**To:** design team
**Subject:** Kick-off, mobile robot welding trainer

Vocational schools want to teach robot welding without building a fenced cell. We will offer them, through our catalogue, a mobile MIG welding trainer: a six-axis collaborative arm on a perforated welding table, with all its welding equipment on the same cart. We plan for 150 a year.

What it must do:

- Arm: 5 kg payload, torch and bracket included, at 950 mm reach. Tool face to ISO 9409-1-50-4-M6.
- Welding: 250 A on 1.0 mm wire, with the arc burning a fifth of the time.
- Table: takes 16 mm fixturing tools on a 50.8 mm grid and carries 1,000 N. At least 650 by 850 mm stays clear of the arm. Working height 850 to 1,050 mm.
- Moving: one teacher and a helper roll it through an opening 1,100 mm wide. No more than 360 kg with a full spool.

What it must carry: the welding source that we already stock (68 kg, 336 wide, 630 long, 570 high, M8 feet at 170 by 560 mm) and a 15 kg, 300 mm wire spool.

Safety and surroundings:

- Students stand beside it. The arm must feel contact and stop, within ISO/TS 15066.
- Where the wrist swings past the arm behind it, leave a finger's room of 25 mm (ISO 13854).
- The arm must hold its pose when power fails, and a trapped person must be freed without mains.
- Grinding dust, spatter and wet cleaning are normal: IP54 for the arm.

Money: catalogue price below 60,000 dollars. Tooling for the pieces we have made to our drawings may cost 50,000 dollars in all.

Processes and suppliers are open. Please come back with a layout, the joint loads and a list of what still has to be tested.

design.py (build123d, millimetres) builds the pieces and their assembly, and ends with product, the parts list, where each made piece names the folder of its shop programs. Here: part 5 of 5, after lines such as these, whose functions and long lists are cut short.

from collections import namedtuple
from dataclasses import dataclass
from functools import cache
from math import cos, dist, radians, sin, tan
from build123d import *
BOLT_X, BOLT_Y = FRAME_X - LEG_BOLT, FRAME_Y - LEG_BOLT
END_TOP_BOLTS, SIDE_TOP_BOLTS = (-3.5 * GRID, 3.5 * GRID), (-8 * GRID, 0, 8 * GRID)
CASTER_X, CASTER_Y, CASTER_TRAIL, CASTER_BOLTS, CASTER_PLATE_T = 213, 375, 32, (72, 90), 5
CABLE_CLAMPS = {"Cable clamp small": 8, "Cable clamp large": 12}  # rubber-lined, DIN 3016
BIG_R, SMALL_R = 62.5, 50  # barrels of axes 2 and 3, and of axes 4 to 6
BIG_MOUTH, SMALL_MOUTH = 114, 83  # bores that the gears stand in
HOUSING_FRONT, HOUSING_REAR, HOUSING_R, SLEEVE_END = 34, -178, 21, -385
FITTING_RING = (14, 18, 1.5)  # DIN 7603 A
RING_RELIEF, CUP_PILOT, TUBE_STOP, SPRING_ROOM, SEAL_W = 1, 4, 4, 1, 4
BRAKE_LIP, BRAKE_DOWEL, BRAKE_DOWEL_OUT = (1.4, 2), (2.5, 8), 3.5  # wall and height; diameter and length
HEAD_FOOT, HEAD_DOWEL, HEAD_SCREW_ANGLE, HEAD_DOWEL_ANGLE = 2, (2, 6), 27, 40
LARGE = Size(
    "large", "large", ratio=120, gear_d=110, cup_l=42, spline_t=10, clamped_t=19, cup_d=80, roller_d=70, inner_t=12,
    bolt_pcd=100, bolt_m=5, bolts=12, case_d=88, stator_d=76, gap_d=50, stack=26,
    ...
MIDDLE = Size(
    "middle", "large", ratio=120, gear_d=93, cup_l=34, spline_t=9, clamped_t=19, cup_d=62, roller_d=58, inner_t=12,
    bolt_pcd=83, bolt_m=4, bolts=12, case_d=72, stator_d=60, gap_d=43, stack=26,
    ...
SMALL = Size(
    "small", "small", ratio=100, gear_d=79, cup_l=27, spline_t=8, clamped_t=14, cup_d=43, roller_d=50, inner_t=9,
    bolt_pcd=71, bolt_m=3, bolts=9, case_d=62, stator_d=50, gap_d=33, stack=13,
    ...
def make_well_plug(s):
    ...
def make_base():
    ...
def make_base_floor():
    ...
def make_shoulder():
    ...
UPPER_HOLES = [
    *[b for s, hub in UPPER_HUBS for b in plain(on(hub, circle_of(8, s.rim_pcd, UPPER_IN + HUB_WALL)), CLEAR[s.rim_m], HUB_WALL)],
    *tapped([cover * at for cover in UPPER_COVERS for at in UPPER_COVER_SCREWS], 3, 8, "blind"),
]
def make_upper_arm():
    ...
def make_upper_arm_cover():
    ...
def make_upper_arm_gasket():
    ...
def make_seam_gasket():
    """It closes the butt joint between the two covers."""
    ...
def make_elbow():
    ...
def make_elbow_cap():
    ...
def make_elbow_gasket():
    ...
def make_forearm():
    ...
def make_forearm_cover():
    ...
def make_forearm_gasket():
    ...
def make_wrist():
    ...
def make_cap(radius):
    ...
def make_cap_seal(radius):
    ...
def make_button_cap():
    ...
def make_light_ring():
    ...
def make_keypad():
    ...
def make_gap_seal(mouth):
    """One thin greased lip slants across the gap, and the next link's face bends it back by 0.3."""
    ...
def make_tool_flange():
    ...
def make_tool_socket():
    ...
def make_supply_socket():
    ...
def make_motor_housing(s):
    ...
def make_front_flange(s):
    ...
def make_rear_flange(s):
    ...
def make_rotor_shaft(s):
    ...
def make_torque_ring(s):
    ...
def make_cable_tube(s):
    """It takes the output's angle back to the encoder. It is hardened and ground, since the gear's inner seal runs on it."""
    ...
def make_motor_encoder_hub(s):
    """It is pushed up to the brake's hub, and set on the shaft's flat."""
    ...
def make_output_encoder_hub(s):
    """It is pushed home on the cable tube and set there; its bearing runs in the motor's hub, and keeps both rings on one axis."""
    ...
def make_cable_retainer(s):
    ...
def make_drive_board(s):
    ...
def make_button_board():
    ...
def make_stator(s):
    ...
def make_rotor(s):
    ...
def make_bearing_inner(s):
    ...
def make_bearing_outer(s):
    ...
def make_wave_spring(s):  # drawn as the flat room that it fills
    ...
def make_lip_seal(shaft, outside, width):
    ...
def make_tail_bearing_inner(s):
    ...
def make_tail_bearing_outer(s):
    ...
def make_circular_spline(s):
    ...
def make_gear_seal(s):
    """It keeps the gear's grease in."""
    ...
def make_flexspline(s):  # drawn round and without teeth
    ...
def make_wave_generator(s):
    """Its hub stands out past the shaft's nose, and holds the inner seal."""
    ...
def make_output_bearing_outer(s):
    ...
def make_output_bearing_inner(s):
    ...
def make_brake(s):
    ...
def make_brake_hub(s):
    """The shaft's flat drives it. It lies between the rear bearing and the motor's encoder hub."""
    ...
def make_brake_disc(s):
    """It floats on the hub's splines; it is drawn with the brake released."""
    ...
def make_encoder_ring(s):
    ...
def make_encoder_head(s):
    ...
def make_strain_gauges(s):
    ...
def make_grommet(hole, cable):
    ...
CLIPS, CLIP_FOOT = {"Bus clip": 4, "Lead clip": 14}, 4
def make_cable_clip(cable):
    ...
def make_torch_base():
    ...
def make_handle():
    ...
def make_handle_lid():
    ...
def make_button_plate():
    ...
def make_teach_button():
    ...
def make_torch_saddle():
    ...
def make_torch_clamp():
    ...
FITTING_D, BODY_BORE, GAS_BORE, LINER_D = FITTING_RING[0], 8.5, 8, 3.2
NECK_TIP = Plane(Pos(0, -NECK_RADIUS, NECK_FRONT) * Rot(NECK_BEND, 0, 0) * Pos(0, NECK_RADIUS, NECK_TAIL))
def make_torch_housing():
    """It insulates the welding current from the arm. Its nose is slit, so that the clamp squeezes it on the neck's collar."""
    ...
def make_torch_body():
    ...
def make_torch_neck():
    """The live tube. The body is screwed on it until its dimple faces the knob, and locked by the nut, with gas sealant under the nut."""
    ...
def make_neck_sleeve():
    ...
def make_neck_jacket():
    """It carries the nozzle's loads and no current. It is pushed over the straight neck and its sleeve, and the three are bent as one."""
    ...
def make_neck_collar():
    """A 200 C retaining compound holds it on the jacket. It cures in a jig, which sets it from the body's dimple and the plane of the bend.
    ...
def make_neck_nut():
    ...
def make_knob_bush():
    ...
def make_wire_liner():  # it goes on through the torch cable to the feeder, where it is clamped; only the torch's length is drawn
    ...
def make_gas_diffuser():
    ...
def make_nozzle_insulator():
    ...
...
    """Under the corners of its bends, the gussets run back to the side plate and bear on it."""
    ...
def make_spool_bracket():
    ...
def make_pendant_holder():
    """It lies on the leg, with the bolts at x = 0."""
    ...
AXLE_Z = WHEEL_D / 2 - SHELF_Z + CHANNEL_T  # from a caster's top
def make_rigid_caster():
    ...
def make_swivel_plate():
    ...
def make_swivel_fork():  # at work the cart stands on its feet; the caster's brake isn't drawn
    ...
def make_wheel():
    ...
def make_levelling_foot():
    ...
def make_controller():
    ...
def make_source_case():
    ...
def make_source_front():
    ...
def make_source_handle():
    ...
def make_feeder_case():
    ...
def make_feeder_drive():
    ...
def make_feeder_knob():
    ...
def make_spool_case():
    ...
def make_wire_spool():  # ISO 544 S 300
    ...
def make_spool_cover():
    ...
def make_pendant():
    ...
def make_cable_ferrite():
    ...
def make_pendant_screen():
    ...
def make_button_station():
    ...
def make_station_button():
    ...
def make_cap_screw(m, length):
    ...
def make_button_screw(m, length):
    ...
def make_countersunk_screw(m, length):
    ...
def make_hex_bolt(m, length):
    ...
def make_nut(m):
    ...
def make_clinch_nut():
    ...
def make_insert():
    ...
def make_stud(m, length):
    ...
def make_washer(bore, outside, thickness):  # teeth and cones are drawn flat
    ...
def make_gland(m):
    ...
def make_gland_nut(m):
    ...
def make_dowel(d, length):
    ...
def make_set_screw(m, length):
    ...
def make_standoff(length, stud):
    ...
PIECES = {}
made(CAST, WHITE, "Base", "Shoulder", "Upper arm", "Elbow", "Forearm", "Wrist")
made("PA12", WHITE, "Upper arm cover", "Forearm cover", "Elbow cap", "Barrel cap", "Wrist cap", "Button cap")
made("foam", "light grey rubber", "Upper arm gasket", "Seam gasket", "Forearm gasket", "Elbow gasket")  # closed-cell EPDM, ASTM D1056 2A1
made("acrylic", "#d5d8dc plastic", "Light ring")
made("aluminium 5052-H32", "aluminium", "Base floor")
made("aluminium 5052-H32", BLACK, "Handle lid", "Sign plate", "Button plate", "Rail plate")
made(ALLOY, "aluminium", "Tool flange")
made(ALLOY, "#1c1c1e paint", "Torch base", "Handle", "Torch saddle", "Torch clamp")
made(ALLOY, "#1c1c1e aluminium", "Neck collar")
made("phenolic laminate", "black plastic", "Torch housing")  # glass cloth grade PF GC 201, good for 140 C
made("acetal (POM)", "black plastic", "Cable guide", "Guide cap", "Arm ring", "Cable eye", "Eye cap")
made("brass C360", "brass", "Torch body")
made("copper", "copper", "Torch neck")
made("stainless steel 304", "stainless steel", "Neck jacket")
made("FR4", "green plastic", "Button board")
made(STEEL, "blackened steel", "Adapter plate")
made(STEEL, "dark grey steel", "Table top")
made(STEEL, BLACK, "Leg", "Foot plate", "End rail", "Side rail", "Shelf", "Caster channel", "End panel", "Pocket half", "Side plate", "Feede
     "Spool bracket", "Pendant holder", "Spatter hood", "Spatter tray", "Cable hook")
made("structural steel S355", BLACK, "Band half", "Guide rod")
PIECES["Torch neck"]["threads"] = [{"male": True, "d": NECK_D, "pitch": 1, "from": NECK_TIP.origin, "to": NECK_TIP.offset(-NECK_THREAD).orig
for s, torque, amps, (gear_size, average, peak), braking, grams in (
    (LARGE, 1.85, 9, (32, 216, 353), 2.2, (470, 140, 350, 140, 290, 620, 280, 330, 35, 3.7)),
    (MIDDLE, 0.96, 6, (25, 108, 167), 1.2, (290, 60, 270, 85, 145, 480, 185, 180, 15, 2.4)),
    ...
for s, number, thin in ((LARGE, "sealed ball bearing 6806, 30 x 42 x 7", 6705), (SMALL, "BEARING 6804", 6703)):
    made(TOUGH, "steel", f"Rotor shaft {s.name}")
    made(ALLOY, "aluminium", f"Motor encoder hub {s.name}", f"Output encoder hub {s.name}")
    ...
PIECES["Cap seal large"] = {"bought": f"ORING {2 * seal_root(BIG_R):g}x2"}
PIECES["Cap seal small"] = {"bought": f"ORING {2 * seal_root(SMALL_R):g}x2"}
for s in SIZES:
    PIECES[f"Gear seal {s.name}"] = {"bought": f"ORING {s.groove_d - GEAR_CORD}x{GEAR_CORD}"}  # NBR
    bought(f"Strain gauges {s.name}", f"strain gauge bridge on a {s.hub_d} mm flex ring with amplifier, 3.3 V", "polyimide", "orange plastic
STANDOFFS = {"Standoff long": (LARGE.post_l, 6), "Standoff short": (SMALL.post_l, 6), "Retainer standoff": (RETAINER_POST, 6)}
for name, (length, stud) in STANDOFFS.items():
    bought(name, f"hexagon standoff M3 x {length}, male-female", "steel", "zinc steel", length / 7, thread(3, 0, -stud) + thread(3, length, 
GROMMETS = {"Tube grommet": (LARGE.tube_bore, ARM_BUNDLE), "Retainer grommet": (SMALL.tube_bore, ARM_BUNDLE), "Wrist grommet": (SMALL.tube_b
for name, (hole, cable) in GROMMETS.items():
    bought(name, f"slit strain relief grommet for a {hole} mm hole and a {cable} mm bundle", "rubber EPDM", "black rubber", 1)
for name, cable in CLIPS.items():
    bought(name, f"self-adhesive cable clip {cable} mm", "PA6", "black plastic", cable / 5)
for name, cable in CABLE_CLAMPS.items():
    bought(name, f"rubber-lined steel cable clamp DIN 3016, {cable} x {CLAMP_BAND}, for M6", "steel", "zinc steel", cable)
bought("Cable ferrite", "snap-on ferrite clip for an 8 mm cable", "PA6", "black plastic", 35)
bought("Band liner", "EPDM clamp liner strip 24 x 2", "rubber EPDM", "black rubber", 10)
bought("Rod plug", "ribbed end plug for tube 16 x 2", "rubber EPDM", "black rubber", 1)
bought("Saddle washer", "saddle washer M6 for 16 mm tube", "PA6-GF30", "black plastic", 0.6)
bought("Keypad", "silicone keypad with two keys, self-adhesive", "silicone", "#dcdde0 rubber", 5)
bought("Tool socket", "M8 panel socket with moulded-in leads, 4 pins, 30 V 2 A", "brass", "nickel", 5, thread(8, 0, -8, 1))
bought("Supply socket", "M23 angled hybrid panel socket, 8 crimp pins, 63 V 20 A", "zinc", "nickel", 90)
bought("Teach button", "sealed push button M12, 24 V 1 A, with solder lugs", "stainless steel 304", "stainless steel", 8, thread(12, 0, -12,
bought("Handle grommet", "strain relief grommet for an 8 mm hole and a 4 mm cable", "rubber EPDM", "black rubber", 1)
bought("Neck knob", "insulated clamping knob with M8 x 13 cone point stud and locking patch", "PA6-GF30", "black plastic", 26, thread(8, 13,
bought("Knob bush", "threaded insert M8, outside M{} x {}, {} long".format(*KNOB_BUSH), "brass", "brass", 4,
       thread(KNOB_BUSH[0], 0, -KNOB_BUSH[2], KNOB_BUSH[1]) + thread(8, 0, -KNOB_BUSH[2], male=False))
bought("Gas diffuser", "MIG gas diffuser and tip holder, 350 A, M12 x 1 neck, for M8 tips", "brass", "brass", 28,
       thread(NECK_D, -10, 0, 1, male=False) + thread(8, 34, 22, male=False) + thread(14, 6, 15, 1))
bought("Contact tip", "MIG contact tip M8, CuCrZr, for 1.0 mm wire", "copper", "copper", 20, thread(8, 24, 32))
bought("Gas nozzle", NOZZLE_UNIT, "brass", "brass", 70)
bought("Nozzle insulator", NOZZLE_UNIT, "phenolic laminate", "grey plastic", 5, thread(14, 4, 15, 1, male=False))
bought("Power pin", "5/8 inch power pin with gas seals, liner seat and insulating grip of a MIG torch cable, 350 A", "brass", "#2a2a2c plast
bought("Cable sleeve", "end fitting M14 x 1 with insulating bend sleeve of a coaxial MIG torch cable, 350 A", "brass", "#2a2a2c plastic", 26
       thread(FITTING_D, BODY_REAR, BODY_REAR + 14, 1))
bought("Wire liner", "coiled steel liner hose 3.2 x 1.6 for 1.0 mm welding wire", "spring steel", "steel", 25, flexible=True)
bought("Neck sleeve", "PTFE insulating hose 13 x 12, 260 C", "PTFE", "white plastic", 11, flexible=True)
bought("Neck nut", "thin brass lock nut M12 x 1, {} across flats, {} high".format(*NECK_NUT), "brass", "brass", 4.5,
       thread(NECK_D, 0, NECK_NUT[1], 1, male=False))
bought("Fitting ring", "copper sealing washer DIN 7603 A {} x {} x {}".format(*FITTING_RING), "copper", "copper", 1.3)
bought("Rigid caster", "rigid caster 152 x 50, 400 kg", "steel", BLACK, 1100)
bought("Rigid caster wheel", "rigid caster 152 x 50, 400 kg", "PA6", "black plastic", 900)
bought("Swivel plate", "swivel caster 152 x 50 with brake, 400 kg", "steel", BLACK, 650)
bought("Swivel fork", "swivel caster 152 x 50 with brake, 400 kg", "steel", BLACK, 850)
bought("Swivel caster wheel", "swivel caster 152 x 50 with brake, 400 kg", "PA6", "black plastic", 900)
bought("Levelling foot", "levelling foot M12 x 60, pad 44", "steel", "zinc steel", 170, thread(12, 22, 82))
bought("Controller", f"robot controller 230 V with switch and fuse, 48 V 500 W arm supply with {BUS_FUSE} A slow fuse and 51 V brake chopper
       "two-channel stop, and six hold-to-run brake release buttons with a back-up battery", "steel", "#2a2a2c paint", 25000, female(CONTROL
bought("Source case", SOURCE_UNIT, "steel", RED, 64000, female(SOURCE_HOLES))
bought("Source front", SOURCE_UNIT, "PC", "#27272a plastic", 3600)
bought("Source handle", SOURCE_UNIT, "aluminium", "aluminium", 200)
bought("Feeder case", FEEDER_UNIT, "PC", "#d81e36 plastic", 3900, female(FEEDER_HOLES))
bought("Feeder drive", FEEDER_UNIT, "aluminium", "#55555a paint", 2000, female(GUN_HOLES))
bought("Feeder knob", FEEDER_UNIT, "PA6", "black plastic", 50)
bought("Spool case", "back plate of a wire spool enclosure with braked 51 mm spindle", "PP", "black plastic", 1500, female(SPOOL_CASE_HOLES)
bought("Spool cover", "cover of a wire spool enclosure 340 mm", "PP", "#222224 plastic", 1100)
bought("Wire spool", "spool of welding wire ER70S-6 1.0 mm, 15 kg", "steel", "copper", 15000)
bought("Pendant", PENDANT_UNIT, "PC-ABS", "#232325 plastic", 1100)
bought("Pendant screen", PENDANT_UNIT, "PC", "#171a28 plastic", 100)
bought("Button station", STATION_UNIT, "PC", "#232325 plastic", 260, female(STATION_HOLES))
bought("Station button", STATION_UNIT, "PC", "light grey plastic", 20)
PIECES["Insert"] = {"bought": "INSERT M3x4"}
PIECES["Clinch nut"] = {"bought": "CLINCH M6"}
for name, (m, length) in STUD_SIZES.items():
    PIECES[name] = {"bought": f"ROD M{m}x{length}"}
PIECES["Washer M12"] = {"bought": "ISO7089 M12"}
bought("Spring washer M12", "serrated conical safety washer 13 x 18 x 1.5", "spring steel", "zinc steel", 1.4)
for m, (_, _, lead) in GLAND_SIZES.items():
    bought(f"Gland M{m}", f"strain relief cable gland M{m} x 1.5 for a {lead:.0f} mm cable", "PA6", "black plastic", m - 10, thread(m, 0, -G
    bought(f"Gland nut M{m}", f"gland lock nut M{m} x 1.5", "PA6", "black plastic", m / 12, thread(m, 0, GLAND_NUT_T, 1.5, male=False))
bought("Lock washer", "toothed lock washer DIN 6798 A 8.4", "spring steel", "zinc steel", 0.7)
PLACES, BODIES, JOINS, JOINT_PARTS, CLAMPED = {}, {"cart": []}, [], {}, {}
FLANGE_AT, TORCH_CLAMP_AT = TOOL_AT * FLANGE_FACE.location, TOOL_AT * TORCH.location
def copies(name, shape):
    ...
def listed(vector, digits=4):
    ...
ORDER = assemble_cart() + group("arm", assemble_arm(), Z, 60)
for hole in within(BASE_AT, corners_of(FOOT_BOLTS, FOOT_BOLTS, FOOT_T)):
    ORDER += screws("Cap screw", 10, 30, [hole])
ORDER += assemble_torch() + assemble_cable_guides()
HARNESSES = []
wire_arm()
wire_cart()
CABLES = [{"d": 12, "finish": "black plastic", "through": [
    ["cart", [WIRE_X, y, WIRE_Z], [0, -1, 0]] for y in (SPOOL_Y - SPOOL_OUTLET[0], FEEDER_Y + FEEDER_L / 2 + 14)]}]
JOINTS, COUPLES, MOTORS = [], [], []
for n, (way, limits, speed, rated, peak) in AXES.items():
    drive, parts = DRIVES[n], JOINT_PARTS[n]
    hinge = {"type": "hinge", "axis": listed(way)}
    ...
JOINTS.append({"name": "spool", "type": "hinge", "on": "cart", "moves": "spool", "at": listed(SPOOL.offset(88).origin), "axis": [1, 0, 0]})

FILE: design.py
for k, at in enumerate(CASTERS, 1):
    swivels = at.position.Y < 0
    if swivels:
        JOINTS.append({"name": f"swivel {k}", "type": "hinge", "on": "cart", "moves": f"fork {k}", "at": listed(at.position), "axis": [0, 0, 1]})
    JOINTS.append({"name": f"wheel {k}", "type": "hinge", "on": f"fork {k}" if swivels else "cart", "moves": f"wheel {k}",
                   "at": listed((at * Pos(0, -CASTER_TRAIL * swivels, AXLE_Z)).position), "axis": [1, 0, 0]})

# The torch comes down to the table, welds a seam across it, and the arm goes home. It stands nearly upright and pushes by 10 degrees,
# so that its tail stays high over the arm and its cable sweeps to the guide on a radius of 15 diameters or more.
ABOVE_START, ABOVE_END, HOME = (10, 7, 39, -40, -1, 29), (-11, 6, 46, 10, -12, -16), (0,) * 6
SEAM = [
    (6.7, 18.0, 42.2, -30.0, -15.8, 10.9),
    (2.8, 16.7, 45.2, -25.0, -18.1, 6.4),
    (-0.9, 16.1, 47.6, -20.0, -20.3, 2.5),
    (-4.3, 16.0, 49.1, -15.0, -22.5, -0.9),
    (-7.5, 16.6, 49.8, -10.0, -24.5, -3.6),
    (-10.4, 17.7, 49.7, -5.0, -26.4, -5.9),
    (-13.1, 19.4, 48.7, 0.0, -28.0, -7.7),
]


def pose(angles, seconds, **more):
    return {"move": {f"axis {n}": angle for n, angle in enumerate(angles, 1)}, "seconds": seconds, **more}


SHOW = [pose(ABOVE_START, 1.4), pose(SEAM[0], 0.6), *[pose(angles, 0.4, steady=True) for angles in SEAM[1:]], pose(ABOVE_END, 0.6), pose(HOME, 1.4)]

if __name__ == "__main__":
    assembly = Compound(children=[
        *copies("Base", make_base()),  # Base
        *copies("Shoulder", make_shoulder()),  # Shoulder
        *copies("Upper arm", make_upper_arm()),  # Upper arm
        *copies("Elbow", make_elbow()),  # Elbow
        *copies("Forearm", make_forearm()),  # Forearm
        *copies("Wrist", make_wrist()),  # Wrist
        *copies("Upper arm cover", make_upper_arm_cover()),  # Upper arm cover
        *copies("Forearm cover", make_forearm_cover()),  # Forearm cover
        *copies("Elbow cap", make_elbow_cap()),  # Elbow cap
        *copies("Barrel cap", make_cap(BIG_R)),  # Barrel cap
        *copies("Wrist cap", make_cap(SMALL_R)),  # Wrist cap
        *copies("Button cap", make_button_cap()),  # Button cap
        *copies("Upper arm gasket", make_upper_arm_gasket()),  # Upper arm gasket
        *copies("Seam gasket", make_seam_gasket()),  # Seam gasket
        *copies("Forearm gasket", make_forearm_gasket()),  # Forearm gasket
        *copies("Elbow gasket", make_elbow_gasket()),  # Elbow gasket
        *copies("Light ring", make_light_ring()),  # Light ring
        *copies("Base floor", make_base_floor()),  # Base floor
        *copies("Handle lid", make_handle_lid()),  # Handle lid
        *copies("Sign plate", make_sign_plate()),  # Sign plate
        *copies("Tool flange", make_tool_flange()),  # Tool flange
        *copies("Torch base", make_torch_base()),  # Torch base
        *copies("Handle", make_handle()),  # Handle
        *copies("Torch saddle", make_torch_saddle()),  # Torch saddle
        *copies("Torch clamp", make_torch_clamp()),  # Torch clamp
        *copies("Torch housing", make_torch_housing()),  # Torch housing
        *copies("Cable guide", make_cable_guide()),  # Cable guide
        *copies("Arm ring", make_arm_ring()),  # Arm ring
        *copies("Cable eye", make_cable_eye()),  # Cable eye
        *copies("Guide cap", make_guide_cap()),  # Guide cap
        *copies("Eye cap", make_eye_cap()),  # Eye cap
        *copies("Button plate", make_button_plate()),  # Button plate
        *copies("Torch body", make_torch_body()),  # Torch body
        *copies("Gas diffuser", make_gas_diffuser()),  # Gas diffuser
        *copies("Gas nozzle", make_gas_nozzle()),  # Gas nozzle
        *copies("Nozzle insulator", make_nozzle_insulator()),  # Nozzle insulator
        *copies("Torch neck", make_torch_neck()),  # Torch neck
        *copies("Neck collar", make_neck_collar()),  # Neck collar
        *copies("Neck jacket", make_neck_jacket()),  # Neck jacket
        *copies("Power pin", make_power_pin()),  # Power pin
        *copies("Contact tip", make_contact_tip()),  # Contact tip
        *copies("Button board", make_button_board()),  # Button board
        *copies("Adapter plate", make_adapter_plate()),  # Adapter plate
        *copies("Table top", make_table_top()),  # Table top
        *copies("Leg", make_leg()),  # Leg
        *copies("Foot plate", make_foot_plate()),  # Foot plate
        *copies("End rail", make_rail(BOLT_X, END_TOP_BOLTS)),  # End rail
        *copies("Side rail", make_side_rail()),  # Side rail
        *copies("Shelf", make_shelf()),  # Shelf
        *copies("Caster channel", make_caster_channel()),  # Caster channel
        *copies("End panel", make_end_panel()),  # End panel
        *copies("Pocket half", make_pocket_half()),  # Pocket half
        *copies("Side plate", make_side_plate()),  # Side plate
        *copies("Feeder shelf", make_feeder_shelf()),  # Feeder shelf
        *copies("Spool bracket", make_spool_bracket()),  # Spool bracket
        *copies("Pendant holder", make_pendant_holder()),  # Pendant holder
        *copies("Spatter hood", make_spatter_hood()),  # Spatter hood
        *copies("Spatter tray", make_spatter_tray()),  # Spatter tray
        *copies("Cable hook", make_cable_hook()),  # Cable hook
        *copies("Rail plate", make_rail_plate()),  # Rail plate
        *copies("Band half", make_band_half()),  # Band half
        *copies("Guide rod", make_guide_rod()),  # Guide rod
        *copies("Motor housing large", make_motor_housing(LARGE)),  # Motor housing large
        *copies("Front flange large", make_front_flange(LARGE)),  # Front flange large
        *copies("Rear flange large", make_rear_flange(LARGE)),  # Rear flange large
        *copies("Torque ring large", make_torque_ring(LARGE)),  # Torque ring large
        *copies("Cable tube large", make_cable_tube(LARGE)),  # Cable tube large
        *copies("Cable retainer large", make_cable_retainer(LARGE)),  # Cable retainer large
        *copies("Stator large", make_stator(LARGE)),  # Stator large
        *copies("Rotor large", make_rotor(LARGE)),  # Rotor large
        *copies("Circular spline large", make_circular_spline(LARGE)),  # Circular spline large
        *copies("Flexspline large", make_flexspline(LARGE)),  # Flexspline large
        *copies("Wave generator large", make_wave_generator(LARGE)),  # Wave generator large
        *copies("Output bearing outer large", make_output_bearing_outer(LARGE)),  # Output bearing outer large
        *copies("Output bearing inner large", make_output_bearing_inner(LARGE)),  # Output bearing inner large
        *copies("Brake large", make_brake(LARGE)),  # Brake large
        *copies("Brake disc large", make_brake_disc(LARGE)),  # Brake disc large
        *copies("Motor housing middle", make_motor_housing(MIDDLE)),  # Motor housing middle
        *copies("Front flange middle", make_front_flange(MIDDLE)),  # Front flange middle
        *copies("Rear flange middle", make_rear_flange(MIDDLE)),  # Rear flange middle
        *copies("Torque ring middle", make_torque_ring(MIDDLE)),  # Torque ring middle
        *copies("Cable tube middle", make_cable_tube(MIDDLE)),  # Cable tube middle
        *copies("Cable retainer middle", make_cable_retainer(MIDDLE)),  # Cable retainer middle
        *copies("Stator middle", make_stator(MIDDLE)),  # Stator middle
        *copies("Rotor middle", make_rotor(MIDDLE)),  # Rotor middle
        *copies("Circular spline middle", make_circular_spline(MIDDLE)),  # Circular spline middle
        *copies("Flexspline middle", make_flexspline(MIDDLE)),  # Flexspline middle
        *copies("Wave generator middle", make_wave_generator(MIDDLE)),  # Wave generator middle
        *copies("Output bearing outer middle", make_output_bearing_outer(MIDDLE)),  # Output bearing outer middle
        *copies("Output bearing inner middle", make_output_bearing_inner(MIDDLE)),  # Output bearing inner middle
        *copies("Brake middle", make_brake(MIDDLE)),  # Brake middle
        *copies("Brake disc middle", make_brake_disc(MIDDLE)),  # Brake disc middle
        *copies("Motor housing small", make_motor_housing(SMALL)),  # Motor housing small
        *copies("Front flange small", make_front_flange(SMALL)),  # Front flange small
        *copies("Rear flange small", make_rear_flange(SMALL)),  # Rear flange small
        *copies("Torque ring small", make_torque_ring(SMALL)),  # Torque ring small
        *copies("Cable tube small", make_cable_tube(SMALL)),  # Cable tube small
        *copies("Cable retainer small", make_cable_retainer(SMALL)),  # Cable retainer small
        *copies("Stator small", make_stator(SMALL)),  # Stator small
        *copies("Rotor small", make_rotor(SMALL)),  # Rotor small
        *copies("Circular spline small", make_circular_spline(SMALL)),  # Circular spline small
        *copies("Flexspline small", make_flexspline(SMALL)),  # Flexspline small
        *copies("Wave generator small", make_wave_generator(SMALL)),  # Wave generator small
        *copies("Output bearing outer small", make_output_bearing_outer(SMALL)),  # Output bearing outer small
        *copies("Output bearing inner small", make_output_bearing_inner(SMALL)),  # Output bearing inner small
        *copies("Brake small", make_brake(SMALL)),  # Brake small
        *copies("Brake disc small", make_brake_disc(SMALL)),  # Brake disc small
        *copies("Rotor shaft large", make_rotor_shaft(LARGE)),  # Rotor shaft large
        *copies("Drive board large", make_drive_board(LARGE)),  # Drive board large
        *copies("Bearing inner large", make_bearing_inner(LARGE)),  # Bearing inner large
        *copies("Bearing outer large", make_bearing_outer(LARGE)),  # Bearing outer large
        *copies("Wave spring large", make_wave_spring(LARGE)),  # Wave spring large
        *copies("Shaft seal large", make_lip_seal(LARGE.journal, LARGE.seal_d, SEAL_W)),  # Shaft seal large
        *copies("Tube seal large", make_lip_seal(LARGE.tube_d, *LARGE.tube_seal)),  # Tube seal large
        *copies("Tail bearing inner large", make_tail_bearing_inner(LARGE)),  # Tail bearing inner large
        *copies("Tail bearing outer large", make_tail_bearing_outer(LARGE)),  # Tail bearing outer large
        *copies("Brake hub large", make_brake_hub(LARGE)),  # Brake hub large
        *copies("Motor encoder hub large", make_motor_encoder_hub(LARGE)),  # Motor encoder hub large
        *copies("Output encoder hub large", make_output_encoder_hub(LARGE)),  # Output encoder hub large
        *copies("Encoder ring large", make_encoder_ring(LARGE)),  # Encoder ring large
        *copies("Encoder head large", make_encoder_head(LARGE)),  # Encoder head large
        *copies("Gap seal large", make_gap_seal(BIG_MOUTH)),  # Gap seal large
        *copies("Well plug large", make_well_plug(LARGE)),  # Well plug large
        *copies("Rotor shaft small", make_rotor_shaft(SMALL)),  # Rotor shaft small
        *copies("Drive board small", make_drive_board(SMALL)),  # Drive board small
        *copies("Bearing inner small", make_bearing_inner(SMALL)),  # Bearing inner small
        *copies("Bearing outer small", make_bearing_outer(SMALL)),  # Bearing outer small
        *copies("Wave spring small", make_wave_spring(SMALL)),  # Wave spring small
        *copies("Shaft seal small", make_lip_seal(SMALL.journal, SMALL.seal_d, SEAL_W)),  # Shaft seal small
        *copies("Tube seal small", make_lip_seal(SMALL.tube_d, *SMALL.tube_seal)),  # Tube seal small
        *copies("Tail bearing inner small", make_tail_bearing_inner(SMALL)),  # Tail bearing inner small
        *copies("Tail bearing outer small", make_tail_bearing_outer(SMALL)),  # Tail bearing outer small
        *copies("Brake hub small", make_brake_hub(SMALL)),  # Brake hub small
        *copies("Motor encoder hub small", make_motor_encoder_hub(SMALL)),  # Motor encoder hub small
        *copies("Output encoder hub small", make_output_encoder_hub(SMALL)),  # Output encoder hub small
        *copies("Encoder ring small", make_encoder_ring(SMALL)),  # Encoder ring small
        *copies("Encoder head small", make_encoder_head(SMALL)),  # Encoder head small
        *copies("Gap seal small", make_gap_seal(SMALL_MOUTH)),  # Gap seal small
        *copies("Well plug small", make_well_plug(SMALL)),  # Well plug small
        *copies("Cap seal large", make_cap_seal(BIG_R)),  # Cap seal large
        *copies("Cap seal small", make_cap_seal(SMALL_R)),  # Cap seal small
        *copies("Gear seal large", make_gear_seal(LARGE)),  # Gear seal large
        *copies("Gear seal middle", make_gear_seal(MIDDLE)),  # Gear seal middle
        *copies("Gear seal small", make_gear_seal(SMALL)),  # Gear seal small
        *copies("Strain gauges large", make_strain_gauges(LARGE)),  # Strain gauges large
        *copies("Strain gauges middle", make_strain_gauges(MIDDLE)),  # Strain gauges middle
        *copies("Strain gauges small", make_strain_gauges(SMALL)),  # Strain gauges small
        *copies("Standoff long", make_standoff(*STANDOFFS["Standoff long"])),  # Standoff long
        *copies("Standoff short", make_standoff(*STANDOFFS["Standoff short"])),  # Standoff short
        *copies("Retainer standoff", make_standoff(*STANDOFFS["Retainer standoff"])),  # Retainer standoff
        *copies("Tube grommet", make_grommet(*GROMMETS["Tube grommet"])),  # Tube grommet
        *copies("Retainer grommet", make_grommet(*GROMMETS["Retainer grommet"])),  # Retainer grommet
        *copies("Wrist grommet", make_grommet(*GROMMETS["Wrist grommet"])),  # Wrist grommet
        *copies("Bus clip", make_cable_clip(CLIPS["Bus clip"])),  # Bus clip
        *copies("Cable clamp small", make_cable_clamp(CABLE_CLAMPS["Cable clamp small"])),  # Cable clamp small
        *copies("Cable clamp large", make_cable_clamp(CABLE_CLAMPS["Cable clamp large"])),  # Cable clamp large
        *copies("Cable ferrite", make_cable_ferrite()),  # Cable ferrite
        *copies("Lead clip", make_cable_clip(CLIPS["Lead clip"])),  # Lead clip
        *copies("Band liner", make_band_liner()),  # Band liner
        *copies("Rod plug", make_rod_plug()),  # Rod plug
        *copies("Saddle washer", make_saddle_washer()),  # Saddle washer
        *copies("Keypad", make_keypad()),  # Keypad
        *copies("Tool socket", make_tool_socket()),  # Tool socket
        *copies("Supply socket", make_supply_socket()),  # Supply socket
        *copies("Teach button", make_teach_button()),  # Teach button
        *copies("Handle grommet", make_grommet(8, 4)),  # Handle grommet
        *copies("Neck knob", make_neck_knob()),  # Neck knob
        *copies("Cable sleeve", make_cable_sleeve()),  # Cable sleeve
        *copies("Wire liner", make_wire_liner()),  # Wire liner
        *copies("Neck sleeve", make_neck_sleeve()),  # Neck sleeve
        *copies("Neck nut", make_neck_nut()),  # Neck nut
        *copies("Fitting ring", make_washer(*FITTING_RING)),  # Fitting ring
        *copies("Knob bush", make_knob_bush()),  # Knob bush
        *copies("Rigid caster", make_rigid_caster()),  # Rigid caster
        *copies("Rigid caster wheel", make_wheel()),  # Rigid caster wheel
        *copies("Swivel plate", make_swivel_plate()),  # Swivel plate
        *copies("Swivel fork", make_swivel_fork()),  # Swivel fork
        *copies("Swivel caster wheel", make_wheel()),  # Swivel caster wheel
        *copies("Levelling foot", make_levelling_foot()),  # Levelling foot
        *copies("Controller", make_controller()),  # Controller
        *copies("Source case", make_source_case()),  # Source case
        *copies("Source front", make_source_front()),  # Source front
        *copies("Source handle", make_source_handle()),  # Source handle
        *copies("Feeder case", make_feeder_case()),  # Feeder case
        *copies("Feeder drive", make_feeder_drive()),  # Feeder drive
        *copies("Feeder knob", make_feeder_knob()),  # Feeder knob
        *copies("Spool case", make_spool_case()),  # Spool case
        *copies("Spool cover", make_spool_cover()),  # Spool cover
        *copies("Wire spool", make_wire_spool()),  # Wire spool
        *copies("Pendant", make_pendant()),  # Pendant
        *copies("Pendant screen", make_pendant_screen()),  # Pendant screen
        *copies("Button station", make_button_station()),  # Button station
        *copies("Station button", make_station_button()),  # Station button
        *copies("Insert", make_insert()),  # Insert
        *copies("Clinch nut", make_clinch_nut()),  # Clinch nut
        *copies("Work stud", make_stud(*STUD_SIZES["Work stud"])),  # Work stud
        *copies("Earth stud", make_stud(*STUD_SIZES["Earth stud"])),  # Earth stud
        *copies("Lock washer", make_washer(8.4, 15, LOCK_WASHER_T)),  # Lock washer
        *copies("Washer M12", make_washer(*WASHER_M12)),  # Washer M12
        *copies("Spring washer M12", make_washer(*SPRING_WASHER_M12)),  # Spring washer M12
        *copies("Gland M16", make_gland(16)),  # Gland M16
        *copies("Gland M25", make_gland(25)),  # Gland M25
        *copies("Gland nut M16", make_gland_nut(16)),  # Gland nut M16
        *copies("Gland nut M25", make_gland_nut(25)),  # Gland nut M25
        *copies("Dowel 6x16", make_dowel(6, 16)),  # Dowel 6x16
        *copies("Dowel 3x12", make_dowel(3, 12)),  # Dowel 3x12
        *copies("Dowel 4x10", make_dowel(4, 10)),  # Dowel 4x10
        *copies("Dowel 2.5x8", make_dowel(*BRAKE_DOWEL)),  # Dowel 2.5x8
        *copies("Dowel 2x6", make_dowel(*HEAD_DOWEL)),  # Dowel 2x6
        *copies("Hub dowel large", make_dowel(*LARGE.hub_dowel)),  # Hub dowel large
        *copies("Hub dowel middle", make_dowel(*MIDDLE.hub_dowel)),  # Hub dowel middle
        *copies("Hub dowel small", make_dowel(*SMALL.hub_dowel)),  # Hub dowel small
        *copies("Set screw M3x5", make_set_screw(3, 5)),  # Set screw M3x5
        *copies("Set screw M4x5", make_set_screw(4, 5)),  # Set screw M4x5
        *copies("Hex bolt M8x30", make_hex_bolt(8, 30)),  # Hex bolt M8x30
        *copies("Button screw M6x12", make_button_screw(6, 12)),  # Button screw M6x12
        *copies("Button screw M3x6", make_button_screw(3, 6)),  # Button screw M3x6
        *copies("Nut M6", make_nut(6)),  # Nut M6
        *copies("Hex bolt M8x20", make_hex_bolt(8, 20)),  # Hex bolt M8x20
        *copies("Nut M8", make_nut(8)),  # Nut M8
        *copies("Nut M12", make_nut(12)),  # Nut M12
        *copies("Hex bolt M10x20", make_hex_bolt(10, 20)),  # Hex bolt M10x20
        *copies("Hex bolt M10x30", make_hex_bolt(10, 30)),  # Hex bolt M10x30
        *copies("Nut M10", make_nut(10)),  # Nut M10
        *copies("Hex bolt M8x16", make_hex_bolt(8, 16)),  # Hex bolt M8x16
        *copies("Cap screw M6x12", make_cap_screw(6, 12)),  # Cap screw M6x12
        *copies("Cap screw M6x16", make_cap_screw(6, 16)),  # Cap screw M6x16
        *copies("Cap screw M4x12", make_cap_screw(4, 12)),  # Cap screw M4x12
        *copies("Button screw M8x16", make_button_screw(8, 16)),  # Button screw M8x16
        *copies("Cap screw M8x12", make_cap_screw(8, 12)),  # Cap screw M8x12
        *copies("Cap screw M14x40", make_cap_screw(14, 40)),  # Cap screw M14x40
        *copies("Nut M14", make_nut(14)),  # Nut M14
        *copies("Cap screw M5x30", make_cap_screw(5, 30)),  # Cap screw M5x30
        *copies("Cap screw M6x25", make_cap_screw(6, 25)),  # Cap screw M6x25
        *copies("Cap screw M2.5x25", make_cap_screw(2.5, 25)),  # Cap screw M2.5x25
        *copies("Cap screw M2x5", make_cap_screw(2, 5)),  # Cap screw M2x5
        *copies("Cap screw M5x40", make_cap_screw(5, 40)),  # Cap screw M5x40
        *copies("Cap screw M3x6", make_cap_screw(3, 6)),  # Cap screw M3x6
        *copies("Cap screw M3x8", make_cap_screw(3, 8)),  # Cap screw M3x8
        *copies("Countersunk screw M5x12", make_countersunk_screw(5, 12)),  # Countersunk screw M5x12
        *copies("Cap screw M5x16", make_cap_screw(5, 16)),  # Cap screw M5x16
        *copies("Cap screw M4x30", make_cap_screw(4, 30)),  # Cap screw M4x30
        *copies("Cap screw M5x25", make_cap_screw(5, 25)),  # Cap screw M5x25
        *copies("Cap screw M4x40", make_cap_screw(4, 40)),  # Cap screw M4x40
        *copies("Cap screw M3x25", make_cap_screw(3, 25)),  # Cap screw M3x25
        *copies("Cap screw M3x20", make_cap_screw(3, 20)),  # Cap screw M3x20
        *copies("Cap screw M2.5x16", make_cap_screw(2.5, 16)),  # Cap screw M2.5x16
        *copies("Cap screw M3x35", make_cap_screw(3, 35)),  # Cap screw M3x35
        *copies("Cap screw M4x16", make_cap_screw(4, 16)),  # Cap screw M4x16
        *copies("Countersunk screw M4x10", make_countersunk_screw(4, 10)),  # Countersunk screw M4x10
        *copies("Cap screw M3x12", make_cap_screw(3, 12)),  # Cap screw M3x12
        *copies("Countersunk screw M3x8", make_countersunk_screw(3, 8)),  # Countersunk screw M3x8
        *copies("Cap screw M3x10", make_cap_screw(3, 10)),  # Cap screw M3x10
        *copies("Button screw M3x8", make_button_screw(3, 8)),  # Button screw M3x8
        *copies("Cap screw M10x30", make_cap_screw(10, 30)),  # Cap screw M10x30
        *copies("Cap screw M6x20", make_cap_screw(6, 20)),  # Cap screw M6x20
        *copies("Cap screw M6x35", make_cap_screw(6, 35)),  # Cap screw M6x35
        *copies("Cap screw M4x20", make_cap_screw(4, 20)),  # Cap screw M4x20
        *copies("Nut M5", make_nut(5)),  # Nut M5
        *copies("Cap screw M6x30", make_cap_screw(6, 30)),  # Cap screw M6x30
    ])

    product = {
        "name": "Collaborative welding trainer",
        "yearly": 150,
        "pieces": PIECES,
        "bodies": BODIES,
        "joins": JOINS,
        "joints": JOINTS,
        "couples": COUPLES,
        "drives": MOTORS,
        "tools": [{"on": "Tool flange-1", "at": listed(FLANGE_AT.position), "payload_kg": 5}],
        "harnesses": HARNESSES,
        "cables": CABLES,
        "order": ORDER,
        "show": SHOW,
        "carries": [{"on": ["Table top-1"], "newtons": 1000}],
        "spec": {
            "grams": 300000,  # an estimate: the arm's 28 kg, with cart, source, controller, feeder and a full spool
            "mates": [["Tool flange-1", "PCD 50"]],
            "flows": [{"of": "argon", "bar": 0.1, "bore": 2, "in": listed((TORCH_CLAMP_AT * Pos((GAS_BORE + LINER_D) / 4, 0, SLEEVE_END + 4)).position),
                       "out": listed((TORCH_CLAMP_AT * NECK_TIP.location * Pos(5.5, 0, 60)).position)}],
        },
    }
